# Pipe inspection crawler: product brief

**Who and why**
- Sewer operators who run and repair their own inspection units.
- They need a tethered, wheeled crawler that films the inside of a pipe and comes back every time.

**In the pipe**
- Pipes of 300 to 600 mm bore. The camera sits within 10 mm of the pipe's axis; its height is set by hand before lowering.
- At least 18 m/min, with 50 N of tether drag.
- 25 mm of clearance under the hull on a flat floor.

**Picture**
- The camera looks all round without ever having to unwind, and 120 degrees to each side of straight ahead, at 30 degrees a second or more.
- A view to the rear for driving back.
- Its own light, enough to judge cracks in a 600 mm pipe.

**Handling**
- At most 12.5 kg, and 700 mm long with the tether off and the camera at its lowest.
- Lowered down a manhole from one point; load there 330 N.
- A hand may push the camera support with 200 N, up or down, at either end of its height travel.

**Environment**
- Sewage, grit and grease. IP68, at 1 bar of water.

**Must work with**
- The operators' reels: 200 m of 7 mm aramid tether with two 1.5 mm² power cores and two screened signal pairs.
- Supply at the crawler: 48 V, 144 W.
- Recovery winches: 4,400 N on the tether.
- Standard 512 Hz locators on the street.

**Repair**
- Wheels are changed on site with hand tools, without opening the sealed hull.
- Shaft seals are renewed in the operator's own workshop.

**Making**
- 200 a year, by a small machine shop.
- No moulds or press dies for metal pieces; final assembly at a bench with hand tools.

## Design

## What a round pipe asks

The hull is 73 mm deep, and its 3 mm belly cover ends 39.5 mm below the axles. With 25 mm of clearance, the wheels must be at least 129 mm across. I take 135 mm, which leaves 28 mm.

The tyres measure 213 mm over their outer faces. Their outer shoulder is rounded to 29 mm, so they touch a 300 mm pipe 101 mm from the middle plane and a 600 mm pipe at 90 mm. A square tyre would ride on its edge. The pipe's axis then lies 119 mm above the bottom of the wheels in the small pipe and 288 mm in the large one. The camera has to reach both heights.

## The main choices

| Choice | Taken | Set aside |
|---|---|---|
| Drive | One motor a side, lengthwise | A motor across the hull at each wheel: 85 mm long without its shaft, in a hull 74 mm wide |
| Camera height | Two arms and two links | A mast: 169 mm of travel starting from a 119 mm lens height needs several sliding stages in grit. Arms alone would tip the camera with every change |
| Wires to the turning head | Slip ring | A wound lead, which must be unwound |
| Recovery pull | Two ropes to the hull | Through the plug, whose potting and thread would then take every tug |
| Hull | Milled from solid | A casting, which needs a mould that 200 a year don't justify |

## Two motors, six axle ends

Two 32 mm planetary motors lie along the hull at axle height, with their shafts facing each other. Each turns a middle axle through a 2:1 bevel pair. On each side, five equal gears on 47 mm centres carry the drive to the front and rear axles.

- **Speed:** 100 rpm / 2 = 50 rpm, or 21 m/min on a flat floor. In a 300 mm pipe the tyres roll on a radius of 59.6 mm, which gives 18.7.
- **Torque:** 2.7 N m × 2, less losses, gives about 4.8 N m a side. That is 2 × 4.8 / 0.0675 = 142 N at the tyres.
- **Grip:** 98 N × 0.6 = 59 N, so the wheels slip before the motors reach their rating.
- **Jammed wheel:** 6 N m on a 12 mm axle puts 6,000 / 6 / (1.5 × 8) = 83 MPa on a gear's key, and 92 on the wheel's; they yield at 430 or more.

The middle axles carry guards instead of wheels. Their ends match the others, so a set of six wheels under 94 mm could be fitted, with 7 mm of ground clearance instead of 28.

## Bringing the lens to the axis

The arms are 206 mm long and swing from 3 to 73 degrees, which takes the lens from 120 to 306 mm. The slim links keep the carrier level.

At the lowest setting, some 2.4 kg hangs on the arms: 2.4 × 9.81 × 0.206 = 4.8 N m. A spring takes 1.5 N m of this. A slit bronze clamp on the lift shaft, estimated at 10 N m, holds the rest, and gives way to a blow. Stops on the deck end the travel.

The crawler doesn't tip forward. The 2.4 kg lies about 130 mm ahead of the front axle, and the other 7.6 kg about 94 mm behind it.

## A head that never winds up

The head rolls on a fixed hollow shaft in two 6804 bearings, with the slip ring inside. The camera pod swivels 135 degrees each way in a fork.

| Axis | Rated torque | Seals take | Speed |
|---|---|---|---|
| Roll | 0.26 N m | about 0.13 N m | 38°/s |
| Swivel | 0.19 N m | about 0.04 N m | 40°/s |

Both use the same small gear motor. Each drive has a slip clutch, because a hand will turn the head and the gearboxes are small.

## Keeping water and grit apart

Each axle has a lip seal against grit and two greased O-rings behind it. The roll shaft and both swivel trunnions have a lip seal and one O-ring each. The hull's bolted joints seat hard round O-rings, so no load passes through rubber. Hull and head have fill valves for dry nitrogen.

At 1 bar the deck has to span the 50 mm board room. In the groove of the coil cap's O-ring 1.35 mm of it is left, which sees 0.75 × 0.1 × 50² / 1.35² = 103 MPa; 6061-T6 yields at about 240.

## Getting it down and back out

The strap is sewn round a bar near the tail, so the crawler hangs nose down, ready to enter the pipe. At 330 N the bar's 6.8 mm waist sees about 56 MPa.

A mesh grip on the tether pulls two 4 mm ropes, which end at the rear housing. The tether has 14 mm of slack between grip and plug, so the ropes bear first. The two M5 housing screws lie 9 mm below the line of pull. With the prying this causes they carry about 3,000 N each, or 210 MPa; A4-80 screws yield at 600. If one rope takes all 4,400 N, prying adds up to 2,000 N at the screw beside it: 6,400 / 14.2 = 450 MPa, which still holds.

A crooked pull can indeed put nearly all of it on one rope, and a 2.5 mm rope breaks at 3.5 kN. A 4 mm rope breaks at 9 kN, and at 7 with its short swaged stud. The stud's M6 thread sees 4,400 / 20.1 = 219 MPa; A4-70 yields at 450. The grip has both its eyes on one collar, so that either can pull on the whole mesh, which breaks at 8 kN.

## Power, signals and leads

Three boards under the deck convert the supply, drive the motors and handle control and video. The motors at their current limit and everything else draw 24 V × 5.6 A = 134 W, which leaves 10 W for the converter's loss.

One 4.6 mm lead climbs the left arm under a screwed cover to head and lamp. The 512 Hz coil sits under a plastic cap, as a metal one would weaken its field.

## Materials and processes

| Pieces | Material | Process | What it asks of the shape |
|---|---|---|---|
| Body, deck, carrier, tail | Aluminium 6061-T6 | Milled | Rooms open to a face, with rounded corners |
| Axles | Stainless 420 | Turned, seal track ground | Relief beside the track |
| Seal bosses, head shafts | Stainless 316 | Turned | Seats in line |
| Arms | Stainless 316 | Milled from flat bar | Open channel for the lead in the left one |
| Links | Stainless 316 | Laser cut; one is bent | Eyes finished after bending |
| Drive gears | 42CrMo4 | Hobbed | Teeth open at both ends |
| Hubs | Aluminium 6061-T6 | Turned, broached | Through keyway |
| Tyres | NBR | Moulded on the hub | Tapers outward |
| Clamp, idler bushes | Phosphor bronze | Milled; turned | Plain bores |
| Coil cap | ABS | Milled | Brass inserts for its screws |

Motors, bevel gears, bearings, seals, slip ring, camera modules, glands and rope fittings are bought.

## Building and repairing it

Gears and axles go in from the sides, motors from below and boards from above. The tail follows, then deck, lift and carrier. The head is built aside and locked into the carrier by a key and three screws. Wheels and tether come last.

A wheel comes off with one M6 bolt. To reach the axle seals, the workshop removes wheels, spacers, guard and axle keys, takes out twelve screws and uses two of them to jack the side cover off.

## Check against the brief

| Target | Verdict |
|---|---|
| Lens on the axis, 300 to 600 mm | Met: 1 mm high in the smallest pipe, 10 allowed; 306 mm of reach for 288 |
| 18 m/min | Met on new tyres: 18.7 in the smallest pipe, 21 on a flat floor; renew them before the rolling radius loses 2.3 mm |
| 50 N of drag | To be tested: 59 N at a friction of 0.6; below 0.51 it needs ballast |
| 25 mm clearance | Met: 28; 25 after 3 mm of tyre wear |
| All-round view, 120°, 30°/s | Met: endless; 135°; 38 and 40°/s |
| Rear view | Met: camera with two lamps |
| Light | To be tested |
| 12.5 kg | 10 kg by estimate; to be weighed |
| 700 mm | Met: 580 over the rope studs, with the ropes folded back |
| 330 N lowering | Met in the bar: 56 MPa, yield about 200; the strap's seams need a proof pull |
| 200 N on the support | Missed: about 1,300 N on each link's and arm's screws at the lowest setting; see below |
| IP68, 1 bar | To be tested by immersion |
| Reel's tether | Met: six contacts for its six cores, 7 mm entry; the pairs' screens end at the plug |
| 144 W | To be tested: the converter must reach 93% |
| 4,400 N recovery | To be tested: either rope alone breaks at 7 kN, but the grip may slip on the tether and need lengthening |
| 512 Hz locating | Coil fitted; range to be tested |
| Wheel and seal changes | Met for wheels and axle seals; the way to the head's seals, behind pressed bearings, must be worked out |
| Making | Met for metal pieces: no moulds or press dies; bench assembly to be tried |

Weak spots still open:

- At the lowest setting, arms and links run only 14 mm apart. A 200 N push at the camera pod's axis would put about 2.6 kN into the links, the arms and their M5 pivot screws. An arm's screw sees 1,300 N × 5 mm / 6.4 mm³ = 1,000 MPa at its root without preload's help; A4-80 yields at 600. The pins must be thicker and held at both ends.
- The arm's lead bends more tightly than is usual for its thickness. It moves only when the height is set. Its maker must confirm the radius.
- There is no parking brake. On slopes, gearing and shorted motors must hold; with the power cut, only the gearing does. The buyer must name the steepest slope, to settle whether it needs one.
- Lift clamp and head clutches depend on friction, so their slip torques must be measured. Only the clamp can be adjusted; a clutch that is off needs another spring.

design.py (build123d, millimetres) builds the pieces and their assembly, and ends with product, the parts list, where each made piece names the folder of its shop programs. Its other words: bodies: what moves as one, the first standing still; joins: how the copies of a body hold; joints: a tree, each at 0 in the pose drawn; stops: copies that meet at the end of a range; loops: pins that close a linkage; couples: gears, screws, belts and cables; rolls: how it runs on the floor; springs: their two ends; cables: drawn only; order: each copy with the way it comes from, and how far; show: about six seconds of the product at work; along: threaded on before the wire is fixed; yearly: how many are made in a year; spec: the ratings, loads, sizes and flows of such a product; drives: what moves each axis; tools: tool points with their payload; harnesses: wires and cables with their ends, holds and runs, cut to length. Part 1 of 5:

FILE: design.py
"""Tethered six-axle pipe inspection crawler with a hand-set camera lift, a roll-and-swivel head, a lamp and a rear camera.

x is to the right, y forward, z up; the rear axle lies at y = 0.
"""
import math

from build123d import *


# ---- Metric threads: pitch, clearance hole, hexagon key, cap head
PITCH = {1.6: 0.35, 2: 0.4, 2.5: 0.45, 3: 0.5, 4: 0.7, 5: 0.8, 6: 1, 8: 1.25, 12: 1.75}
CLEAR = {1.6: 1.8, 2: 2.4, 2.5: 2.9, 3: 3.4, 4: 4.5, 5: 5.5, 6: 6.6}
HEX_KEY = {1.6: 1.5, 2: 1.5, 2.5: 2, 3: 2.5, 4: 3, 5: 4}
SMALL_KEY = {2.5: 1.5, 3: 2, 4: 2.5, 5: 3}
CAP_HEAD = {1.6: 3, 2: 3.8, 2.5: 4.5, 3: 5.5, 4: 7, 5: 8.5}
SMALL_PIN_SEAT, SMALL_PIN_SLIP = 2.98, 3.03  # for an ISO 2338 pin of 3 mm, pressed and sliding
RUN_OUT = 1  # width of the relief beside a ground seat
RING_CORD, ROTARY_GLAND, FACE_GROOVE, THIN_GROOVE = 1.5, 2.68, (2, 1.15), (1.6, 0.75)  # O-rings are squeezed 10% on a shaft that turns, and about 24% in a face
BUTTON_HEAD = {2.5: (4.7, 1.4), 3: (5.7, 1.65), 4: (7.6, 2.2)}
UP, DOWN, RIGHT, LEFT, AHEAD, BACK = (0, 0, 1), (0, 0, -1), (1, 0, 0), (-1, 0, 0), (0, 1, 0), (0, -1, 0)
SIDES = (-1, 1)
ON_BASE = (Align.CENTER, Align.CENTER, Align.MIN)
HANGING = (Align.CENTER, Align.CENTER, Align.MAX)

# ---- Running gear; _X sizes are measured outward from the middle plane
WHEEL_D, TYRE_W, TYRE_X = 135, 34, 72.5
TREAD_BARS, TREAD_GAP, TREAD_DEEP = 20, 8, 4
RIM_D, RIM_WALL, HUB_WEB, HUB_BOSS_D, HUB_BOSS_L = 96, 3, 3.5, 34, 18
AXLE_Z = WHEEL_D / 2
GEAR_MODULE, GEAR_TEETH, GEAR_W = 1, 47, 8
GEAR_STEP = GEAR_MODULE * GEAR_TEETH
GEAR_Y = [k * GEAR_STEP for k in range(5)]
AXLE_Y, IDLER_Y, WHEEL_Y, MID_Y = GEAR_Y[::2], GEAR_Y[1::2], GEAR_Y[::4], GEAR_Y[2]
AXLE_D, AXLE_END_X, DRIVE_AXLE_X = 12, 65, 7.8
TRACK_D, TRACK_END_X, AXLE_END_D = 11.99, 54.5, 11.5  # g6 for the outer bearing and the seals; a fitting sleeve on the thinner end takes them over the key seat
BEARING_D, BEARING_W, INNER_BEARING_X, OUTER_BEARING_X = 24, 6, 22, 38  # 6901
BEARING_SEAT, ROLL_SEAT, SWIVEL_SEAT, IDLER_SEAT = 23.99, 31.99, 11.99, 7.98  # M7 for the outer rings, P7 for the idler pins
GEAR_X = INNER_BEARING_X + BEARING_W
GEAR_HUB, GEAR_HOLE_D, GEAR_HOLE_R = 0.5, 9, 14.5
# Square-ended keys bear over their whole length: a jammed wheel's 6 N m gives 56 MPa at the bevel wheel, 83 at a gear and 92 at the wheel, on steels that yield at 430 and more.
KEY_W, KEY_L, BEVEL_KEY_L, KEY_SEAT, END_KEY_SEAT = 4, 8, 12, 2.5, 1.8  # DIN 6885 B; the seat beside the wheel bolt is shallower
BEVEL_KEY_X, GEAR_KEY_X, SPACER_KEY_X = 16, 32.2, 60.9
CARRIER_X, BOSS_D, BOSS_END_X, NOSE_D, NOSE_END_X = 37, 36, 47, 26, 55
AXLE_RING_X, LIP_SEAL_X, END_FLOAT = (46, 49), 50.8, 0.2
BOSS_FLANGE_D, BOSS_FLANGE_T, BOSS_RING_D, THIN_RING_SEAT = 44, 1.5, 38, THIN_GROOVE[1]  # a 1 mm O-ring lies under each boss's flange
SPACER_D, SPACER_X, GRIT_RING_W, SPIGOT_D = 50, 47.5, 4, 20
HUB_KEY_W, HUB_KEY_L, HUB_KEY_SEAT, HUB_KEY_X = 6, 14, 3.5, TYRE_X + 8.5  # DIN 6885
GUARD_D, GUARD_END_X, LOCK_WASHER_T = 41, 66.5, 2.2
IDLER_PIN_D, IDLER_PIN_L, IDLER_PIN_X = 8, 18, 21.2
IDLER_BORE, IDLER_BUSH_BORE, IDLER_BUSH_L = 12, 8.08, 8.8

# ---- Drive motors and bevel pairs
MOTOR_D, GEARHEAD_L, CAN_D, CAN_L, MOTOR_PCD, MOTOR_PILOT = 32, 43, 30, 42, 26, 18
MOTOR_OFFSET, MOTOR_FACE = 2.5, 35.5  # beside the middle plane; from the middle axle
PINION_TEETH, BEVEL_TEETH, PINION_SCREW = 20, 40, 24.5
MOTOR_SHAFT_D, MOTOR_SHOULDER, PINION_KEY_W, PINION_KEY_L, PINION_KEY_SEAT, PINION_KEY_AT = 8, 3, 2, 14, 1.2, 12  # DIN 6885
MOUNT_T, MOUNT_H, MOUNT_SCREW_X = 7, 35, 17.6

# ---- Body; heights from the axles
BODY_W, BODY_H, BODY_REAR, BODY_FRONT = 74, 73, -58, 242
BODY_X, BODY_TOP = BODY_W / 2, BODY_H / 2
MOTOR_ROOM_W, MOTOR_ROOM_L, CEILING = 42, 264, 17.5
BOARD_ROOM_W, BOARD_ROOM_L, BOARD_ROOM_Y, BOARD_FLOOR, BOARD_SEAT = 50, 236, 110.5, 23.5, 25.5
ROOM_R, GEAR_ROOM_R = 6.5, 25.5
CORD_D, CORD_OFFSET, GROOVE_W, GROOVE_DEEP = 2, 2.7, 2.8, 1.5
SIDE_T, SIDE_SCREW_Z, BELLY_T = 4.5, 32.4, 3
SIDE_SCREWS = [(y, s * SIDE_SCREW_Z) for y in GEAR_Y for s in SIDES] + [(MID_Y + s * (MID_Y + SIDE_SCREW_Z), 0) for s in SIDES]
JACK_HOLES = [(s * 11, s * (MID_Y + SIDE_SCREW_Z)) for s in SIDES]  # two side screws in these push the cover off
BELLY_SCREWS = [(s * 30, (k - 0.5) * GEAR_STEP) for k in range(6) for s in SIDES] + [(0, MID_Y + s * 140) for s in SIDES]
DECK_SCREWS = [(s * 14, -15) for s in SIDES] + [(s * 33.2, y) for y in (11, 65, 113, 161, 209) for s in SIDES] + [(s * 14, 237.5) for s in SIDES]
WIRE_WAY_D, WIRE_WAY_Z = 14, 12
VALVE_Y, VALVE_COVER_W, VALVE_SEAT, VALVE_COVER_T, VALVE_BLOCK, VALVE_SCREW_Y = -48, 26, 34, 3, (22, 18, 2), -34.5
VALVE_WELL_D, VALVE_WELL_DEEP, VALVE_STEM_D, VALVE_STEM = 15, 12, 7.7, (4, 10.5)  # ISO 4570 8V1, the tyre valve's thread

# ---- Boards: width, length, place, screw holes
BOARD_T = 1.6
POWER_BOARD, POWER_Y = (38, 52), 34
DRIVER_BOARD, DRIVER_Y = (38, 74), 105
CONTROL_BOARD, CONTROL_Y = (38, 60), 176
BOARD_HOLE_INSET = 3.5
INLET_Y, CONVERTER_Y, BRIDGE_Y, BLOCKING_DIODE_Y = -16.5, -1, 26.5, -8  # on their boards: the tether's socket pins, and what runs warm
OUTLET_AT, SUPPLY_AT, PHASES_AT = (5, 18.5), (13.4, -10), (-13.4, 24.3)  # on their boards: the pinned sockets of the motors' current
INLET_PEG_D, INLET_PEG_AT = 3, 4.32  # behind the pins of the Micro-Fit 43650 socket
INLET_RELIEF, PIN_RELIEF = 2.5, 1  # in the floor; they leave 2.7 of air under the 48 V pins and 1.4 under the others
GAP_PAD, GAP_PAD_Y = (24, 18, 2.5), (POWER_Y + CONVERTER_Y, DRIVER_Y - BRIDGE_Y, DRIVER_Y + BLOCKING_DIODE_Y, DRIVER_Y + BRIDGE_Y)
LAMP_BOARD, LAMP_LED_X, LAMP_PAD_T = (62, 24), (-24, -8.5, 8.5, 24), 0.3
LAMP_BOARD_HOLES = [(0, 0)] + [(s * x, y) for x, y in ((16.5, 8.5), (23, -7)) for s in SIDES]
REAR_BOARD, REAR_BOARD_HOLES = (44, 20), [(-10, -7), (10, 7)]
HEAD_BOARD, HEAD_BOARD_HOLES = (38, 38), [(-15, -15), (15, -15), (-15, 15), (15, 15)]
POD_BOARD_D, POD_BOARD_HOLES = 25.6, [(0, -10.3), (0, 10.3)]
LENS_HOLE_D, MODULE_HOLES, MODULE_SIZE = 8.4, [(-6.4, 0), (6.4, 0)], (16, 13)
REAR_MODULE_L, POD_MODULE_L = 9, 12

# ---- Deck; heights from the body's top
DECK_Z = AXLE_Z + BODY_TOP
DECK_W, DECK_T, DECK_REAR, DECK_HOLLOW, EDGE_R = 83, 6, -20, 3.5, 1.5
HUMP_X, HUMP_TOP_X, HUMP_H, HUMP_FRONT, LID_T = 30, 23, 36, 54.5, 1.5
LID_SCREWS = [(-18, 51), (18, 51), (0, 19)]
WELL_X, WELL_REAR, WELL_FRONT, WELL_FLOOR, BUSH_FACE_X = 21, 22, 48, 9.5, 26
LEDGE_Z, LEDGE_FRONT, STRAP_SCREW_X, STRAP_SCREW_Y, STRAP_BAR_H = 21, 15, 15.5, 4, 7
STRAP_W, STRAP_T, STRAP_ANGLE, STRAP_RUN, STRAP_LEG, STRAP_TAIL, STRAP_BEND, PLY_GAP = 20, 3, 24, 140, 8.2, 30, 3, 0.1
BAR_W, BAR_X, WAIST_D, WAIST_X, TROUGH_DEEP = 9.6, 20.5, 6.8, 10.4, 3.2
KNOB_D, KNOB_L, KNOB_WAIST = 31, 34, 25
BLISTER_X, BLISTER_Y, BLISTER_H, WINDOW_AT, STATUS_WINDOW = (-4, 19), (100, 158), 20, (10, 132), (36, 8)
SONDE_H, SONDE_REAR, SONDE_STEP, SONDE_FRONT, SONDE_X = 18, 160, 208, 234, (-20.5, 20)
SONDE_LEFT = -3  # leaves room for a spanner on the gland
SONDE_SCREWS = [(2.5, 165.5), (14.5, 165.5), (-1, 212), (14.5, 215), (14.5, 225), (-15, 225)]
SONDE_SEAL_INSET, BRASS_INSERT_D, BRASS_INSERT_L = 1.6, 4, 6
COIL_AT, COIL_D, COIL_L = (9, 190), 11, 36
LEAD_D, LEAD_X, GLAND_Z, CLIP_Y, CLIP_SCREW_X, CLIP_SEAT = 4.6, -14.5, 8, 128, -8, 10.4

# ---- Lift
PIVOT_Y, PIVOT_Z, ARM_L, LIFT_ANGLE, FOLDED_ANGLE, RAISED_ANGLE = 38, 129, 206, 60, 3, 73
LINK_AHEAD, LINK_BELOW = 42, 12
ARM_X, ARM_FOOT_X, ARM_T, ARM_H, ARM_FOOT_H, ARM_STEP = 30, 33.5, 8, 16, 24, 45
LINK_X, LINK_T, LINK_H, LINK_JOG, JOG_ANGLE, JOG_AT, JOG_RADIUS = 21, 5, 12, 2.5, 10, 160, 7
LINK_EYE_T, LINK_EYE_L, LINK_SHOULDER, LINK_WASHER_T = 4, 7, 6, 0.5  # with the bush's flange and the paint, the links' faced eyes keep 0.36 of end play
DISC_D, DISC_T, DISC_HUB_D, DISC_SCREW_R = 30, 2.5, 14, 10.5
LIFT_SHAFT_D, LIFT_SHAFT_X, TANG_W, TANG_L, TANG_PLAY = 10, 40, 7, 6.2, 0.06
SPRING_WIRE, SPRING_R, SPRING_PITCH, SPRING_WRAP, SPRING_X, SPRING_LEG = 2.6, 7.8, 2.7, 2790, -13.5, 8
SPRING_FOOT, SPRING_HOLE_D, MANDREL_D, MANDREL_BORE = 3.5, 3, 11.8, 10.1  # the fixed leg stands in a hole in the well's floor
SPRING_PRELOAD = 8  # degrees, with the lift at its upper stop
LEVER_X, LEVER_T, LEVER_PIN = -20, 5, (-5, -10.6)
CLAMP_X, CLAMP_W, CLAMP_SCREW_Y, CLAMP_JAW, CLAMP_TOP = 9.65, 10.9, -8, 5.3, 9.3
CLAMP_SEAT, CLAMP_SPRING_D, CLAMP_SPRING_H, CLAMP_NUT, NUT_SLOT_DEEP = -8.8, 9, 1.15, (7, 3.2), 4.8  # DIN 6796 washers, 1.3 high when free, and a square nut
HEEL, TOE = 17.5, 14
STOP_X, STOP_H, STOP_L, POST_Y = (36.3, 41), 12, 11, (224, 234)
COVER_FROM, COVER_TO, COVER_T, COVER_SCREWS, LEAD_DROP = 62, 180, 1.5, (69, 103, 137, 171), 1.5
COVER_SCREW_X = -(ARM_X + 3.5)

# ---- Carrier and lamp; from the arms' upper pivot
HOOD_X, HOOD_TOP, HOOD_UNDER, HOOD_REAR, CARRIER_FRONT, FRONT_PLATE = 26.5, 14, -5.5, -7, 72, 60
ARM_BOSS_X = HOOD_X + 1.1  # room for the bush's flange, and end play
CHEEK_T, CHEEK_REAR, CHEEK_SCREWS = 6.5, 9.5, [(20, 5), (56, 5)]
CAMERA_DROP, SOCKET_REAR, CAP_T, CAP_D, CHIN_SCREW = 20, 35, 6, 34, 33
CAP_SCREWS = [(s * 14, 0) for s in SIDES]  # clear of the lamp's wire way
RAIL_W, RAIL_H, RAIL_EDGE_R, FOOT_W, FOOT_H, LAMP_WIRE_Y = 28, 7, 2, 33, 7, 39
FOOT_SCREWS = [(s * 9, y) for y in (19, 44) for s in SIDES]
LAMP_W, LAMP_H, LAMP_REAR, LAMP_BACK_T, LAMP_DEEP = 86, 42, 6, 7, 35
LAMP_Z = HOOD_TOP + RAIL_H + FOOT_H + 20
LAMP_SCREWS = [(-10.7, 10), (10.7, 10), (-14, -15), (14, -15)]
LAMP_ROOM, LAMP_ROOM_DEEP, LAMP_WINDOW, LAMP_GLASS_T = (64, 26), 17, (69, 30), 3
LAMP_BEZEL_SCREWS = [(s * x, t * y) for x, y in ((34.5, 9.5), (11, 17.3)) for s in SIDES for t in SIDES]
LAMP_GASKET_T, LAMP_GASKET_GAP = 2, 1.6
LAMP_TUBE_D, LAMP_TUBE_BORE, LAMP_TUBE_HOLE, LAMP_TUBE_SEAT, LAMP_RING_SEAT = 6, 4, 6.2, 4, (8.4, 2)  # the wires' tube, sealed round each end

# ---- Camera head; lengths from the carrier's front face
# Each bore that an O-ring enters is stepped: the ring passes the screw holes in the wide part without touching them.
HEAD_D, HEAD_BORE, HEAD_MOUTH, MOUTH_FROM, SHIELD_T, BARREL_REAR, BARREL_FRONT = 76, 70, 71, 48.2, 5, 5.5, 55
# Each passage that turns has a lip seal against grit, which water pushes on its shoulder, and behind it a greased O-ring in a closed groove, which holds the gas.
BARREL_NOSE_D, BARREL_NOSE_AT, ROLL_SEAL_D, ROLL_SEAL_AT, ROLL_RING_AT = 37, 2, 32, 6.3, 8.2
ROLL_SHOULDER_D, ROLL_LEAD_IN = 22, 2.2  # a cone of 24 degrees, which starts 1 inside the free lip, leads both seals onto their track
ROLL_SHAFT_D, ROLL_SPIGOT, ROLL_NOSE_D, ROLL_NOSE_AT, ROLL_SHAFT_END, LOCK_SCREW_AT, SLIP_RING_AT = 20, 16, 18, -10, 37.5, -6, 18
ROLL_KEY_W, ROLL_KEY_L, ROLL_KEY_SEAT, ROLL_KEY_AT = 3, 8, 1.8, -5  # DIN 6885; it clocks the head before the contacts meet
INSERT_D, INSERT_L, INSERT_BACK_D, LUG_D, LUG_L, HEAD_MATES_AT = 12.5, 8, 11, 2, 1.5, -16.2  # each contact insert seats on a shoulder, with its lug in a notch
ROLL_TRACK_D, ROLL_TRACK_AT, ROLL_BEARING_D, ROLL_BEARING_W, ROLL_BEARINGS = 24, 1.5, 32, 7, (11.5, 30)  # 6804
ROLL_GEAR_AT, ROLL_TEETH_AT, ROLL_WASHER_AT, ROLL_CLIP_AT = ROLL_BEARINGS[0] + ROLL_BEARING_W, 23.5, 27.7, 28.7
PLATE_AT, PLATE_T, PLATE_HUB_D, GROMMET_AT, GROMMET_WALL, MICRO_PILOT = 29.5, 4, 37, 40, 2, 4
FINE_MODULE, FINE_W, FINE_PINION, ROLL_TEETH, FINE_IDLER, SWIVEL_TEETH = 0.5, 3.5, 18, 84, 40, 64
ROLL_CENTRES = FINE_MODULE * (FINE_PINION + ROLL_TEETH) / 2
PLATE_SCREW_R, PLATE_SCREW_ANGLES, FORK_SCREW_WAYS, HEAD_BOARD_LIFT, MICRO_SCREWS = 32.8, (30, 150, 270), (LEFT, RIGHT, AHEAD), 11, 9
FORK_REAR, FORK_SCREW_AT, FORK_FLOOR, SWIVEL_AT, FLAT_FROM = 43, 50.5, 80, 114.5, 59
FORK_GAP_X, FORK_FLAT_X, FINE_GEAR_X = 19.5, 29.5, 29.9
FORK_ROOM, MOTOR_BAY = (22, 21, 4.2), (10, 7.5)  # half width, half height and corner; half the swivel motor's bay at its mouth and at its seat
SWIVEL_IDLER_AT = SWIVEL_AT - FINE_MODULE * (SWIVEL_TEETH + FINE_IDLER) / 2
SWIVEL_MOTOR_AT, SWIVEL_MOTOR_X = SWIVEL_IDLER_AT - FINE_MODULE * (FINE_IDLER + FINE_PINION) / 2, FORK_FLAT_X - 6
FORK_COVER_R, FORK_COVER_T, FORK_COVER_WALL, CHEEK_ROOM_H, COVER_SEAL_OFFSET = 23.8, 2.5, 1.5, 5, 1.1
WIRE_CLIP_AT, HEAD_VALVE_AT = 86, 68
CLUTCH_D, CLUTCH_FACE_X, CLUTCH_WEB, SWIVEL_CLIP_X, CLUTCH_END_X = 27, 31.1, 1, 32.65, 34.1
PINION_BORE, PINION_FLAT, MICRO_GRIP = 3.04, 1.02, 2.3
SWIVEL_RANGE, SWIVEL_STOP_R, STOP_PIN_SEAT = 135, 10.5, 4.8
SWIVEL_BEARING_W, SWIVEL_FLANGE = 3.5, 0.8  # MF128
SWIVEL_BOSS_D, SWIVEL_BOSS_FLANGE, SWIVEL_BOSS_SUNK, SWIVEL_SEAL_X, SWIVEL_RING_X = 15, 16.2, 1.8, 22.6, 24.25
SWIVEL_GROOVE_X, SWIVEL_GROOVE_D, SWIVEL_RELIEF_X, SWIVEL_RELIEF_D = 21.25, 13.6, 24.5, 14.4  # the boss is relieved round its bearing, so its press fit leaves the seat its size
FORK_COVER_SCREWS = [(0, 21.2)] + [(s * across, along) for across, along in ((21.2, 0), (17, -25), (12, -49)) for s in SIDES]
POD_R, POD_W, POD_FACE, POD_LEDGE, POD_BEZEL_T, POD_SCREW, TRUNNION_D, TRUNNION_X, POD_SET_X = 28, 38, 20, 14, 4, 15.3, 8, 11.5, 16.3
TRUNNION_NOSE_D, TRUNNION_BORE, TRUNNION_STEP_X, TRUNNION_GROOVE = 7, 3.8, 14.5, (12.3, 13.6)

# ---- Tail: collar, rear camera and tether plug; heights from the plug's axis
PLUG_Z, TAIL_TOP, TAIL_ARCH, TAIL_R = 49, 61, 64, 21
COLLAR_W, COLLAR_L, COLLAR_WALL, RIB_STEP, RIB_COUNT = 63, 31.5, 6, 8.7, 7
REAR_W, REAR_T, REAR_WEB, BEZEL_T, BEZEL_RIM, BEZEL_FOOT, BEZEL_SINK, RIM_SLOPE = 60, 14, 7, 8, 2, 23, 2.8, 3
EYE_Z, EYE_STEP, EYE_D, EYE_DEEP = 39, 18, 16, 6
BEZEL_SCREWS = [(s * 26, EYE_Z + t * 12) for s in SIDES for t in SIDES]
HOUSING_SCREWS = [(s * 21, 6.5) for s in SIDES]  # near the line of the tether's pull
BRIDLE_X, BRIDLE_Z, BRIDLE_STUD_L, BRIDLE_THREAD, ROPE_D = 23, 15.5, 14, 10, 4  # either rope bears the whole pull alone
COLLAR_SCREWS = [(s * x, z) for x, z in ((15, 42), (8, 0)) for s in SIDES]
# Body, collar and rear housing are bolted metal to metal and dowelled; the collar has an O-ring's groove in each face.
TAIL_DOWELS, DOWEL_SEAT = [(s * 26, 21.5) for s in SIDES], 4.5
COLLAR_SEAL, HOUSING_SEAL = [(12.5, -5.5, 5), (21.5, 47.5, 5)], [(15.2, -12.2, 9), (15.2, 21, 4), (23.9, 29.7, 4.5), (23.9, 50.9, 4.5)]  # right halves
SOCKET_RELIEF, PLUG_MATES_AT = 3.5, 3.1
SOCKET_FLANGE_D, SOCKET_FLATS = 35, 32  # the housing screws' heads pass the flange at whatever angle its thread seats it
PLUG_PIN_D, PLUG_PIN_L, PLUG_PIN_R, SHELL_MOUTH = 2.5, 12, 11.5, 2.2  # the key pin enters 7 from home, the thread 5.5, the contacts 4
ANCHOR_D, ANCHOR_FLANGE_D, ANCHOR_FLANGE_T, ANCHOR_BORE, ANCHOR_CONE, FILL_HOLE_D, FILL_HOLE_AT = 15.9, 27.2, 5, 7.5, (2, 18), 2.5, 7.5
SPANNER_HOLE_D, SPANNER_HOLE_AT, SPANNER_HOLE_ANGLES = 3, 4, (40, 140)
GRIP_AT, GRIP_L, GRIP_EYE_X, GRIP_EYE_AT, TETHER_SLACK = 205, 70, 15, -6, 14  # behind the plug shell; grip and ropes give 10 before they bear
LOOP_R, QUICK_LINK_WIRE, QUICK_LINK_ROOM = 7, 3.5, (29, 10)  # the eyes of grip and ropes, and the links between them
PORT_Z, SOCKET_NOSE, SHELL_D, SHELL_FROM, SHELL_L, SLEEVE_L, TETHER_D = 29, 12, 38, 3.3, 70, 66, 7


def polar(length, angle):
    return length * math.cos(math.radians(angle)), length * math.sin(math.radians(angle))


def corner_holes(size, y=0):
    """The four screw holes of a body board."""
    return [(s * (size[0] / 2 - BOARD_HOLE_INSET), y + t * (size[1] / 2 - BOARD_HOLE_INSET)) for s in SIDES for t in SIDES]


BOARD_SCREWS = corner_holes(POWER_BOARD, POWER_Y) + corner_holes(DRIVER_BOARD, DRIVER_Y) + corner_holes(CONTROL_BOARD, CONTROL_Y)
SHAFT_H, LINK_Y, LINK_PIVOT_H = PIVOT_Z - DECK_Z, PIVOT_Y + LINK_AHEAD, PIVOT_Z - LINK_BELOW - DECK_Z
SPRING_L = SPRING_PITCH * SPRING_WRAP / 360
STOP_FACE = [(PIVOT_Y + ARM_FOOT_H / 2 / math.sin(math.radians(RAISED_ANGLE)) + (h - SHAFT_H) / math.tan(math.radians(RAISED_ANGLE)), h) for h in (DECK_T, STOP_H)]
POST_H = LINK_PIVOT_H + (POST_Y[0] - LINK_Y) * math.tan(math.radians(FOLDED_ANGLE)) - LINK_H / 2 / math.cos(math.radians(FOLDED_ANGLE))
TOP_Y, TOP_Z = (a + b for a, b in zip((PIVOT_Y, PIVOT_Z), polar(ARM_L, LIFT_ANGLE)))


# ======== Features that many pieces share

def outline(plane, *corners, cut=fillet):
    """A sketch through corners (u, v); a third number rounds that corner."""
    points = [c[:2] for c in corners]
    turn = sum(a[0] * b[1] - b[0] * a[1] for a, b in zip(points, points[1:] + points[:1]))
    with BuildSketch(plane, mode=Mode.PRIVATE) as sketch:
        Polygon(*(points if turn > 0 else points[::-1]), align=None)
        for u, v, size in (c for c in corners if len(c) == 3):
            cut(sketch.vertices().sort_by_distance((u, v, 0))[0], size)
    return sketch.sketch


def both_sides(*corners):
    """The corners of an outline that is symmetric about u = 0, from those of its right half."""
    return [*corners, *[(-c[0], *c[1:]) for c in corners[::-1]]]


def half_section(*corners):
    """Half the section of a round piece, as (diameter, z); a third number chamfers that corner."""
    return outline(Plane.XZ, *[(c[0] / 2, *c[1:]) for c in corners], cut=chamfer)


def panel(plane, us, vs, radius=0):
    """A rectangular sketch between two values of u and two of v."""
    return outline(plane, *[(u, v, radius) if radius else (u, v) for u, v in ((us[0], vs[0]), (us[1], vs[0]), (us[1], vs[1]), (us[0], vs[1]))])


def facing(points, way):
    return [Plane(origin=point, z_dir=way).location for point in points]


def drilled(points, way, d, depth, lead_in=0):
    """Plain holes that start at points and run along way."""
    with Locations(*facing(points, way)):
        Cylinder(d / 2, depth, align=ON_BASE, mode=Mode.SUBTRACT)
        if lead_in:
            Cone(d / 2 + lead_in, d / 2, lead_in, align=ON_BASE, mode=Mode.SUBTRACT)


def tapped(points, way, m, depth):
    """Blind threads; the tap drill runs on for three pitches."""
    drilled(points, way, m, depth)
    drilled(points, way, m - PITCH[m], depth + 3 * PITCH[m])


def countersunk(points, way, m, depth):
    """Clearance holes for ISO 10642 screws."""
    drilled(points, way, CLEAR[m], depth, (2.24 * m - CLEAR[m]) / 2)


def counterbored(points, way, m, depth, head):
    """Clearance holes for ISO 4762 screws, whose heads sink by head."""
    drilled(points, way, CLEAR[m], depth)
    drilled(points, way, CAP_HEAD[m] + 0.5, head)


def key_seat(d, z, width, length, deep):
    """A DIN 6885 key seat on the +X side of a shaft along Z."""
    with BuildSketch(Plane.YZ.offset(d / 2 - deep), mode=Mode.PRIVATE) as seat:
        with Locations((0, z)):
            SlotOverall(length, width, rotation=90)
    extrude(seat.sketch, deep + 2, mode=Mode.SUBTRACT)


def keyway(width, reach, length):
    """A broached DIN 6885 keyway on the +X side of a bore along Z."""
    Box(reach, width, length, align=(Align.MIN, Align.CENTER, Align.MIN), mode=Mode.SUBTRACT)


def run_out(d, shoulder, way):
    """The corners, in rising order of z, of the relief between a shoulder and the ground seat that runs from it along way."""
    return [(d - 0.4, shoulder), (d - 0.4, shoulder + way * RUN_OUT), (d, shoulder + way * RUN_OUT)][::way]


def tube_seat(point, way):
    """Takes one end of the lamp's wire tube, and its O-ring."""
    drilled([point], way, *LAMP_RING_SEAT, 0.3)
    drilled([point], way, LAMP_TUBE_HOLE, LAMP_TUBE_SEAT)


def flank_angle(r, module, teeth, backlash):
    """Half the angle that an involute tooth of 20 degrees covers at radius r."""
    pitch_r, pressure = module * teeth / 2, math.radians(20)
    roll = math.acos(min(1, pitch_r * math.cos(pressure) / r))
    return math.degrees((math.pi * module / 2 - backlash) / (2 * pitch_r) + math.tan(pressure) - pressure - math.tan(roll) + roll)


def spur_outline(z, module, teeth):
    """The outline of a spur gear with a tooth on +X."""
    pitch_r = module * teeth / 2
    root, tip = pitch_r - 1.25 * module, pitch_r + module
    start = max(root, pitch_r * math.cos(math.radians(20)))
    spot = lambda r, k, side: (*polar(r, 360 * k / teeth + side * flank_angle(r, module, teeth, 0.06 * module)), z)
    edges = []
    for k in range(teeth):
        for side in SIDES:
            edges.append(Edge.make_three_point_arc(*(spot(r, k, side) for r in (start, pitch_r, tip))))
            if start > root:
                edges.append(Edge.make_line(spot(root, k, side), spot(start, k, side)))
        edges += [Edge.make_line(spot(tip, k, -1), spot(tip, k, 1)), Edge.make_line(spot(root, k, 1), spot(root, k + 1, -1))]
    return Face(Wire(edges))


def bevel_teeth(teeth, mate):
    """Module 1 teeth that run out from the apex at the origin along the pitch cone, with a tooth on +X; their flanks are faceted"""
    cone = math.atan2(teeth, mate)
    virtual, points = teeth / math.cos(cone), []
    for k in range(teeth):
        for side, rise in ((-1, -1.25), (-1, -0.1), (-1, 1), (1, 1), (1, -0.1), (1, -1.25)):
            half = flank_angle(virtual / 2 + rise, 1, virtual, 0.1) / math.cos(cone)
            points.append(Vector(*polar((teeth / 2 + rise * math.cos(cone)) / (mate / 2 - rise * math.sin(cone)), 360 * k / teeth + side * half), 1))
    return Solid.make_loft([Wire.make_polygon([p * z for p in points]) for z in (0.25 * mate, 0.6 * mate)], ruled=True)


def cord_line(room):
    """The middle line of the seal cord round a room (width, length, corner radius)."""
    width, length, radius = room[0] + 2 * CORD_OFFSET, room[1] + 2 * CORD_OFFSET, room[2] + CORD_OFFSET
    return width, length, radius


def seal_groove(plane, room):
    width, length, radius = cord_line(room)
    with BuildSketch(plane, mode=Mode.PRIVATE) as groove:
        RectangleRounded(width + GROOVE_W, length + GROOVE_W, radius + GROOVE_W / 2)
        RectangleRounded(width - GROOVE_W, length - GROOVE_W, radius - GROOVE_W / 2, mode=Mode.SUBTRACT)
    extrude(groove.sketch, GROOVE_DEEP, both=True, mode=Mode.SUBTRACT)


def face_groove(line, size=FACE_GROOVE):
    """An O-ring's groove along the edge of the sketch that line gives, for an offset from the ring's middle."""
    width, deep = size
    extrude(line(width / 2) - line(-width / 2), deep, both=True, mode=Mode.SUBTRACT)


def grown_outline(plane, corners, by):
    """An outline with every side moved outward; its corners run anticlockwise, and all are rounded."""
    moved = []
    for before, (u, v, radius), after in zip(corners[-1:] + corners, corners, corners[1:] + corners):
        enter, leave = Vector(u - before[0], v - before[1]).normalized(), Vector(after[0] - u, after[1] - v).normalized()
        shift = (enter + leave).cross(Vector(UP)) * by / (1 + enter.dot(leave))
        moved.append((u + shift.X, v + shift.Y, radius + math.copysign(1, enter.cross(leave).Z) * by))
    return outline(plane, *moved)


GEAR_ROOM = (2 * GEAR_ROOM_R, 2 * (MID_Y + GEAR_ROOM_R), GEAR_ROOM_R - 1)
MOTOR_ROOM = (MOTOR_ROOM_W, MOTOR_ROOM_L, ROOM_R)
BOARD_ROOM = (BOARD_ROOM_W, BOARD_ROOM_L, ROOM_R)


# ======== Hull

def make_body():
    """Origin on the rear axle. The motors go in from below, the boards from above, the gears from the sides."""
    with BuildPart() as body:
        extrude(outline(Plane.YZ, (BODY_REAR, -BODY_TOP, 4), (BODY_FRONT, -BODY_TOP, 3), (BODY_FRONT, BODY_TOP), (BODY_REAR, BODY_TOP), cut=chamfer), BODY_X, both=True)
        # motor room, with a vault over the bevel wheels and a wire way at each end
        belly, ends = Plane.XY.offset(-BODY_TOP), (MID_Y - MOTOR_ROOM_L / 2, MID_Y + MOTOR_ROOM_L / 2)
        across = (-MOTOR_ROOM_W / 2, MOTOR_ROOM_W / 2)
        extrude(panel(belly, across, ends, ROOM_R), BODY_TOP + CEILING, mode=Mode.SUBTRACT)
        extrude(panel(belly, (-19, 19), (MID_Y - 15, MID_Y + 15), ROOM_R), BODY_TOP + 21.5, mode=Mode.SUBTRACT)
        for side in SIDES:  # the motor mounts butt on these pads, which set the bevels' mesh
            extrude(panel(Plane.XY.offset(CEILING), (-7, 7), (MID_Y + side * 20, MID_Y + side * (MOTOR_FACE - MOUNT_T)), 1), -2)
        for span in ((ends[0], 4), (ends[1] - 15, ends[1])):
            extrude(panel(belly, (-14, 14), span, ROOM_R), BODY_TOP + 24, mode=Mode.SUBTRACT)
        extrude(panel(belly, (-10.5, 10.5), (VALVE_SCREW_Y + 3.5, 4), ROOM_R), BODY_TOP + 29, mode=Mode.SUBTRACT)  # small, so that the screws of deck and valve cover stay blind
        seal_groove(Plane((0, MID_Y, -BODY_TOP)), MOTOR_ROOM)
        tapped([(x, y, -BODY_TOP) for x, y in BELLY_SCREWS], UP, 3, 6)
        # board room
        extrude(panel(Plane.XY.offset(BOARD_FLOOR), (-BOARD_ROOM_W / 2, BOARD_ROOM_W / 2), (BOARD_ROOM_Y - BOARD_ROOM_L / 2, BOARD_ROOM_Y + BOARD_ROOM_L / 2), ROOM_R), BODY_TOP, mode=Mode.SUBTRACT)
        extrude(panel(Plane((0, POWER_Y + INLET_Y, BOARD_FLOOR)), (-6, 6), (-8, 4), 3), -INLET_RELIEF, mode=Mode.SUBTRACT)
        with BuildSketch(Plane.XY.offset(BOARD_FLOOR)):
            with Locations(Pos(0, POWER_Y) * Pos(OUTLET_AT), Pos(0, DRIVER_Y) * Location(SUPPLY_AT, 90)):
                SlotOverall(12, 4)
            with Locations(*[(PHASES_AT[0], DRIVER_Y + s * PHASES_AT[1]) for s in SIDES]):
                SlotOverall(9, 4, rotation=90)
        extrude(amount=-PIN_RELIEF, mode=Mode.SUBTRACT)
        with Locations(*[(x, y, BOARD_FLOOR) for x, y in BOARD_SCREWS]):
            Cylinder(2.75, BOARD_SEAT - BOARD_FLOOR, align=ON_BASE)
        drilled([(x, y, BOARD_SEAT) for x, y in BOARD_SCREWS], DOWN, 2.5, BOARD_SEAT - CEILING)
        drilled([(s * MOUNT_SCREW_X, MID_Y + t * (MOTOR_FACE - MOUNT_T / 2), BOARD_FLOOR) for s in SIDES for t in SIDES], DOWN, 3, BOARD_FLOOR - CEILING)
        seal_groove(Plane((0, BOARD_ROOM_Y, BODY_TOP)), BOARD_ROOM)
        tapped([(x, y, BODY_TOP) for x, y in DECK_SCREWS], DOWN, 3, 6.5)
        # gear cases
        for side in SIDES:
            inward = (-side, 0, 0)
            with BuildSketch(Plane.YZ.offset(side * GEAR_X)) as case:
                with Locations(*[(y, 0) for y in GEAR_Y]):
                    Circle(GEAR_ROOM_R)
                fillet([v for v in case.vertices() if abs(v.Y) > 1], 3)
            extrude(amount=side * (BODY_X - GEAR_X), mode=Mode.SUBTRACT)
            seal_groove(Plane((side * BODY_X, MID_Y, 0), UP, inward), GEAR_ROOM)
            drilled([(side * GEAR_X, y, 0) for y in AXLE_Y], inward, BEARING_SEAT, BEARING_W, 0.4)  # for a 6901
            drilled([(side * GEAR_X, y, 0) for y in AXLE_Y], inward, 20, 8)
            drilled([(side * GEAR_X, y, 0) for y in IDLER_Y], inward, IDLER_SEAT, 8, 0.4)
            tapped([(side * BODY_X, y, z) for y, z in SIDE_SCREWS], inward, 3, 6.5)
        # tail: seat of the valve cover, fill valve, wire way, screws of the collar
        extrude(panel(Plane.XY.offset(VALVE_SEAT), (-VALVE_COVER_W / 2, VALVE_COVER_W / 2), (BODY_REAR - 5, DECK_REAR), 2.5), 5, mode=Mode.SUBTRACT)
        drilled([(0, VALVE_Y, BODY_TOP)], DOWN, VALVE_WELL_D, VALVE_WELL_DEEP)
        drilled([(0, VALVE_Y, BODY_TOP)], DOWN, 6, BODY_TOP - WIRE_WAY_Z)
        tapped([(0, VALVE_SCREW_Y, VALVE_SEAT)], DOWN, 3, 6.5)
        drilled([(0, BODY_REAR, WIRE_WAY_Z)], AHEAD, WIRE_WAY_D, 22, 0.4)
        tapped([(x, BODY_REAR, z + PLUG_Z - AXLE_Z) for x, z in COLLAR_SCREWS], AHEAD, 5, 11.5)
        drilled([(x, BODY_REAR, z + PLUG_Z - AXLE_Z) for x, z in TAIL_DOWELS], AHEAD, SMALL_PIN_SLIP, DOWEL_SEAT, 0.3)
    return body.part


def make_side_cover():
    """Origin on the middle axle, on the inner face; X is upright. The idler pins dowel it."""
    half_h, half_l = BODY_TOP - 0.1, MID_Y + BODY_TOP
    with BuildPart() as cover:
        extrude(outline(Plane.XY, *both_sides((half_h, -half_l, 16), (half_h, half_l, 16)), cut=chamfer), SIDE_T)
        drilled([(0, y - MID_Y, 0) for y in AXLE_Y], UP, BOSS_FLANGE_D + 0.2, BOSS_FLANGE_T)
        drilled([(0, y - MID_Y, BOSS_FLANGE_T) for y in AXLE_Y], UP, BOSS_D, SIDE_T, 0.3)
        with BuildSketch(Plane.XY.offset(BOSS_FLANGE_T)):
            with Locations(*[(0, y - MID_Y) for y in AXLE_Y]):
                Circle(BOSS_RING_D / 2 + 1.6)
                Circle(BOSS_RING_D / 2 - 0.1, mode=Mode.SUBTRACT)
        extrude(amount=THIN_RING_SEAT, mode=Mode.SUBTRACT)
        drilled([(0, y - MID_Y, 0) for y in IDLER_Y], UP, IDLER_PIN_D + 0.03, 2.8, 0.3)
        countersunk([(z, y - MID_Y, SIDE_T) for y, z in SIDE_SCREWS], DOWN, 3, SIDE_T)
        drilled([(x, y, 0) for x, y in JACK_HOLES], UP, 3, SIDE_T)
    return cover.part


def make_belly_cover():
    """Skid plate under the motor room"""
    with BuildPart() as cover:
        extrude(panel(Plane.XY, (-BODY_X, BODY_X), (BODY_REAR + 5, BODY_FRONT - 3), 6), BELLY_T)
        countersunk([(x, y, 0) for x, y in BELLY_SCREWS], UP, 3, BELLY_T)
    return cover.part


def deck_hump():
    """A swept rear slope with blended corners, chamfered shoulders, and wings that run out to the plate's corners."""
    half, toe = DECK_W / 2 - EDGE_R, DECK_REAR + EDGE_R + 0.5
    with BuildPart() as hump:
        extrude(outline(Plane.YZ, (toe, 0), (toe, DECK_T), (-7, DECK_T + 2.5, 6), (4, HUMP_H), (HUMP_FRONT, HUMP_H), (HUMP_FRONT, 0)), half, both=True)
        extrude(outline(Plane.XY, *both_sides((half, toe - 1), (HUMP_X, -6, 7), (HUMP_X, HUMP_FRONT, 3))), HUMP_H, mode=Mode.INTERSECT)
        slope = hump.faces().sort_by_distance((0, -2, LEDGE_Z))[0]
        fillet(slope.edges().filter_by(Axis.X, reverse=True), 3.5)
        extrude(outline(Plane.XZ, *both_sides((HUMP_TOP_X + HUMP_H, 0), (HUMP_TOP_X - 1, HUMP_H + 1))), 60, both=True, mode=Mode.INTERSECT)
        extrude(outline(Plane.YZ, (-2, HUMP_H - 6), (10, HUMP_H + 1), (-2, HUMP_H + 1)), half, both=True, mode=Mode.SUBTRACT)  # facets beside the strap's bar
    return hump.part

def make_deck():
    """Origin on the body's top, over the rear axle. It shuts the board room and carries the lift."""
    half, plate, hump = DECK_W / 2, Plane.XY.offset(DECK_T), deck_hump()
    with BuildPart() as deck:
        extrude(outline(Plane.XY, *both_sides((half, DECK_REAR, 2), (half, 208, 10), (BODY_X, 224, 10), (BODY_X, BODY_FRONT, 2))), DECK_T)
        fillet(deck.edges().group_by(Axis.Z)[-1], EDGE_R)
        add(hump)
        # ledge for the strap's bar, with a trough for the webbing
        extrude(panel(Plane.XY.offset(LEDGE_Z), (-WELL_X, WELL_X), (DECK_REAR, LEDGE_FRONT), 3.2), HUMP_H, mode=Mode.SUBTRACT)
        extrude(panel(Plane.XY.offset(LEDGE_Z), (-WAIST_X, WAIST_X), (DECK_REAR, LEDGE_FRONT), 3.2), -TROUGH_DEEP, mode=Mode.SUBTRACT)
        tapped([(s * STRAP_SCREW_X, STRAP_SCREW_Y, LEDGE_Z) for s in SIDES], DOWN, 5, 10.5)
        # well for spring and friction clamp, under its lid
        extrude(panel(Plane.XY.offset(HUMP_H - LID_T), (-half, half), (LEDGE_FRONT + 1, HUMP_FRONT + 1)), LID_T, mode=Mode.SUBTRACT)
        extrude(panel(Plane.XY.offset(WELL_FLOOR), (-WELL_X, WELL_X), (WELL_REAR, WELL_FRONT), 3.2), HUMP_H, mode=Mode.SUBTRACT)
        tapped([(x, y, HUMP_H - LID_T) for x, y in LID_SCREWS], DOWN, 2.5, 5.5)
        drilled([(SPRING_X + SPRING_L, PIVOT_Y - SPRING_R, WELL_FLOOR)], DOWN, SPRING_HOLE_D, SPRING_FOOT + 0.3)
        for side in SIDES:
            drilled([(side * BUSH_FACE_X, PIVOT_Y, SHAFT_H)], (side, 0, 0), 19, 5)
            drilled([(side * BUSH_FACE_X, PIVOT_Y, SHAFT_H)], (-side, 0, 0), 12, 6, 0.3)
            drilled([(side * HUMP_X, PIVOT_Y - 8, WELL_FLOOR + 2)], (-side, 0, 0), 3, 10)  # drain
        # the links' ears, the lugs that the raised arms' heels meet, and the posts that the folded links rest on
        for side in SIDES:
            extrude(outline(Plane.YZ.offset(side * (LINK_X - 1)), (LINK_Y - 7, DECK_T), (LINK_Y + 7, DECK_T), (LINK_Y + 7, LINK_PIVOT_H + 6, 3), (LINK_Y - 7, LINK_PIVOT_H + 6, 3)), -7 * side)
            extrude(outline(Plane.YZ.offset(side * STOP_X[0]), (STOP_FACE[0][0], 0), *STOP_FACE, *[(STOP_FACE[0][0] + STOP_L, h) for h in (STOP_H, 0)]), side * (STOP_X[1] - STOP_X[0]))
            extrude(panel(plate, (side * (LINK_X + 0.5), side * 33), POST_Y, 2), POST_H - DECK_T)
        drilled([(LINK_X, LINK_Y, LINK_PIVOT_H)], LEFT, 5, 2 * LINK_X)
        # blister with the status window, and the pad that the lead is clipped to
        extrude(panel(plate, (-20, 0), (CLIP_Y - 5, CLIP_Y + 5), 1), CLIP_SEAT - DECK_T)
        extrude(panel(plate, (LEAD_X - 2.4, LEAD_X + 2.4), (CLIP_Y - 6, CLIP_Y + 6)), 5, mode=Mode.SUBTRACT)
        tapped([(CLIP_SCREW_X, CLIP_Y, CLIP_SEAT)], DOWN, 2.5, 4.2)
        extrude(panel(plate, BLISTER_X, BLISTER_Y, 4), BLISTER_H - DECK_T)
        fillet(deck.faces().sort_by_distance((*WINDOW_AT, BLISTER_H))[0].edges(), EDGE_R)
        with BuildSketch(Plane((*WINDOW_AT, BLISTER_H))):
            SlotOverall(*STATUS_WINDOW, rotation=90)
        extrude(amount=-2, mode=Mode.SUBTRACT)
        with BuildSketch(Plane((*WINDOW_AT, BLISTER_H))):
            SlotOverall(STATUS_WINDOW[0] - 4, STATUS_WINDOW[1] - 4, rotation=90)
        extrude(amount=-5, mode=Mode.SUBTRACT)
        # underside
        with BuildSketch() as hollow:
            with Locations((0, BOARD_ROOM_Y)):
                Rectangle(BOARD_ROOM_W, BOARD_ROOM_L)
            fillet(hollow.vertices(), ROOM_R)
            with Locations((CLIP_SCREW_X, CLIP_Y)):
                Circle(3.5, mode=Mode.SUBTRACT)
        extrude(amount=DECK_HOLLOW, mode=Mode.SUBTRACT)
        extrude(panel(Plane.XY, (BLISTER_X[0] + 2.5, BLISTER_X[1] - 2.5), (BLISTER_Y[0] + 3, BLISTER_Y[1] - 3), ROOM_R), BLISTER_H - 4, mode=Mode.SUBTRACT)
        drilled([(-3, 222, DECK_T)], DOWN, 11, DECK_T, 0.4)
        drilled([(x, y, 0) for x, y in SONDE_SCREWS], UP, CLEAR[3], DECK_T)
        face_groove(sonde_seal_line)
        counterbored([(x, y, DECK_T + 3) for x, y in DECK_SCREWS], DOWN, 3, DECK_T + 3, DECK_T)
    return deck.part


def make_well_lid():
    with BuildPart() as lid:
        extrude(panel(Plane.XY, (-HUMP_TOP_X, HUMP_TOP_X), (LEDGE_FRONT + 1.2, HUMP_FRONT), 1.5), LID_T)
        drilled([(x, y, 0) for x, y in LID_SCREWS], UP, CLEAR[2.5], LID_T)
        drilled([(CLAMP_X + CLAMP_W / 2, PIVOT_Y + CLAMP_SCREW_Y, 0)], UP, 4.5, LID_T)  # a key sets and frees the friction clamp through it
    return lid.part


def make_status_window():
    with BuildPart() as window:
        with BuildSketch():
            SlotOverall(STATUS_WINDOW[0] - 0.2, STATUS_WINDOW[1] - 0.2, rotation=90)
        extrude(amount=2)
    return window.part


def make_lead_clip():
    """Origin on its screw"""
    with BuildPart() as clip:
        extrude(panel(Plane.XY, (-12, 3.8), (-5, 5), 1.5), LID_T)
        Hole(CLEAR[2.5] / 2)
    return clip.part


def make_valve_cover():
    """Origin over the fill valve, whose cap stands under the raised block."""
    half = VALVE_COVER_W / 2 - 0.1
    with BuildPart() as cover:
        extrude(panel(Plane.XY, (-half, half), (BODY_REAR - VALVE_Y + 0.3, DECK_REAR - VALVE_Y - 0.2), 2.5), VALVE_COVER_T)
        with BuildSketch(Plane.XY.offset(VALVE_COVER_T)):
            RectangleRounded(*VALVE_BLOCK[:2], 3)
        extrude(amount=VALVE_BLOCK[2])
        fillet(cover.edges().group_by(Axis.Z)[-1], EDGE_R)
        drilled([(0, 0, 0)], UP, 12, 3)
        countersunk([(0, VALVE_SCREW_Y - VALVE_Y, VALVE_COVER_T)], DOWN, 3, VALVE_COVER_T)
    return cover.part


def sonde_corners(radius):
    left, right = SONDE_X
    return [(SONDE_LEFT, SONDE_REAR, radius), (right, SONDE_REAR, radius), (right, SONDE_FRONT, radius), (left, SONDE_FRONT, radius), (left, SONDE_STEP, radius - 1), (SONDE_LEFT, SONDE_STEP, 2.1)]


def sonde_seal_line(by=0):
    """On the deck, round the cap's room and its screws."""
    return grown_outline(Plane.XY.offset(DECK_T), sonde_corners(5.6), by - SONDE_SEAL_INSET)


def sonde_room():
    x, y = COIL_AT
    return outline(Plane.XY, (x - 6, y - 20.5, 4), (x + 6, y - 20.5, 4), (x + 6, SONDE_STEP + 1, 3), (10.5, SONDE_STEP + 5, 3), (10.5, SONDE_FRONT - 5, 4), (-11, SONDE_FRONT - 5, 2),
                   (-11, SONDE_STEP + 13, 3.5), (-17, SONDE_STEP + 13, 2), (-17, SONDE_STEP + 8, 1.6), (x - 6, SONDE_STEP + 8, 3))


def make_sonde_housing():
    """Ribbed plastic cap over the locating coil; the lift's lead leaves from its back.
    It seats hard on the deck; O-ring and gas pull at each of its brass inserts with about 100 N."""
    with BuildPart() as housing:
        extrude(outline(Plane.XY, *sonde_corners(2)), SONDE_H)
        fillet(housing.edges().group_by(Axis.Z)[-1], EDGE_R)
        with Locations((0, SONDE_FRONT, SONDE_H)):
            with GridLocations(6.5, 1, 6, 1):
                Box(3.2, 160, 2.4, mode=Mode.SUBTRACT)
        extrude(sonde_room(), SONDE_H - 4, mode=Mode.SUBTRACT)
        drilled([(LEAD_X, SONDE_STEP, GLAND_Z)], AHEAD, 8, 6)
        drilled([(LEAD_X, SONDE_STEP, GLAND_Z)], AHEAD, 6.8, 11)
        drilled([(x, y, 0) for x, y in SONDE_SCREWS], UP, BRASS_INSERT_D, BRASS_INSERT_L + 1.5)
    return housing.part


# ======== Drive and wheels; round pieces lie along Z, which points outward

def make_motor_mount():
    """Origin on the gearhead's face; Y is upright"""
    half = MOTOR_ROOM_W / 2 - 0.05
    with BuildPart() as mount:
        extrude(outline(Plane.XY, *[(MOTOR_OFFSET + u, v, 1) for u, v in both_sides((half, -MOUNT_H / 2), (half, MOUNT_H / 2))], cut=chamfer), MOUNT_T)
        drilled([(0, 0, 0)], UP, MOTOR_PILOT, MOUNT_T, 0.4)
        counterbored([(*polar(MOTOR_PCD / 2, a), MOUNT_T) for a in range(45, 360, 90)], DOWN, 3, MOUNT_T, 3)
        drilled([(MOTOR_OFFSET + s * MOUNT_SCREW_X, -MOUNT_H / 2, MOUNT_T / 2) for s in SIDES], AHEAD, CLEAR[3], MOUNT_H)
    return mount.part


def axle(inner_end, keys):
    """A stub axle; z is measured from the crawler's middle plane. Its collar lies between gear and outer bearing, with end float."""
    collar, slip = GEAR_X + GEAR_HUB + GEAR_W, AXLE_END_D - 0.03
    with BuildPart() as shaft:
        revolve(half_section(*inner_end, (AXLE_D, collar), (15.5, collar), (15.5, OUTER_BEARING_X - END_FLOAT), *run_out(TRACK_D, OUTER_BEARING_X - END_FLOAT, 1),
                             (TRACK_D, TRACK_END_X), (slip, NOSE_END_X + 0.3), (slip, AXLE_END_X, 0.6), (0, AXLE_END_X)), Axis.Z)
        for z, length in keys:  # the seats' round ends lie beyond the keys
            key_seat(AXLE_D, z, KEY_W, length + KEY_W, KEY_SEAT)
        key_seat(AXLE_END_D, SPACER_KEY_X + 1, KEY_W, KEY_L + KEY_W + 2, END_KEY_SEAT)  # it runs out through the end
        tapped([(0, 0, AXLE_END_X)], DOWN, 6, 16)
    return shaft.part


def make_stub_axle():
    return axle([(0, INNER_BEARING_X - 0.5), (AXLE_D, INNER_BEARING_X - 0.5, 0.5)], [(GEAR_KEY_X, KEY_L)])


def make_drive_axle():
    """The middle axle runs on inward to carry the bevel wheel, with a DIN 471 groove; the circlip shuts the open end of the key seat."""
    groove = MOTOR_OFFSET + 7.5
    return axle([(0, DRIVE_AXLE_X), (AXLE_D, DRIVE_AXLE_X, 0.3), (AXLE_D, groove - 1.1), (11.5, groove - 1.1), (11.5, groove), (AXLE_D, groove)],
                [(BEVEL_KEY_X - 1.5, BEVEL_KEY_L + 3), (GEAR_KEY_X, KEY_L)])


def make_axle_gear():
    with BuildPart() as gear:
        extrude(spur_outline(GEAR_HUB, GEAR_MODULE, GEAR_TEETH), GEAR_W, UP)
        Cylinder(8, GEAR_HUB, align=ON_BASE)  # bears on the inner ring only
        drilled([(0, 0, GEAR_HUB + GEAR_W)], DOWN, AXLE_D, GEAR_HUB + GEAR_W, 0.5)
        keyway(KEY_W, 7.8, GEAR_HUB + GEAR_W)
        drilled([(*polar(GEAR_HOLE_R, a), 0) for a in range(30, 360, 60)], UP, GEAR_HOLE_D, GEAR_HUB + GEAR_W)
    return gear.part


def make_idler_gear():
    with BuildPart() as gear:
        extrude(spur_outline(0, GEAR_MODULE, GEAR_TEETH), GEAR_W, UP)
        drilled([(0, 0, GEAR_W)], DOWN, IDLER_BORE, GEAR_W, 0.5)
        drilled([(*polar(GEAR_HOLE_R, a), 0) for a in range(30, 360, 60)], UP, GEAR_HOLE_D, GEAR_W)
    return gear.part


def make_idler_bush():
    """The press fit closes its bore by 0.025, which leaves 0.04 to 0.06 of play on the m6 pin"""
    with BuildPart() as bush:
        revolve(half_section((IDLER_BUSH_BORE, 0, 0.3), (IDLER_BORE + 0.03, 0, 0.3), (IDLER_BORE + 0.03, IDLER_BUSH_L, 0.3), (IDLER_BUSH_BORE, IDLER_BUSH_L, 0.3)), Axis.Z)
    return bush.part


def make_seal_carrier():
    """The round boss of each axle: outer bearing, two O-rings with grease between them, and a lip seal."""
    press, seat, flange = BOSS_D + 0.06, OUTER_BEARING_X + BEARING_W, CARRIER_X + BOSS_FLANGE_T
    grooves = [corner for z in AXLE_RING_X[::-1] for corner in ((12.4, z + 1), (AXLE_D + ROTARY_GLAND, z + 1), (AXLE_D + ROTARY_GLAND, z - 1), (12.4, z - 1))]
    with BuildPart() as carrier:
        revolve(half_section((BEARING_SEAT, CARRIER_X, 0.5), (BOSS_FLANGE_D, CARRIER_X), (BOSS_FLANGE_D, flange), (press, flange), (press, 43.5), (BOSS_D - 2, 43.5),
                             (BOSS_D - 2, 45), (BOSS_D - 0.2, 45), (BOSS_D - 0.2, BOSS_END_X, 0.6), (NOSE_D, BOSS_END_X), (NOSE_D, NOSE_END_X, 0.5), (20, NOSE_END_X, 0.4),
                             (20, LIP_SEAL_X), (12.4, LIP_SEAL_X), *grooves, (12.4, seat + 0.3), (19, seat + 0.3), (19, seat), (BEARING_SEAT, seat)), Axis.Z)
    return carrier.part
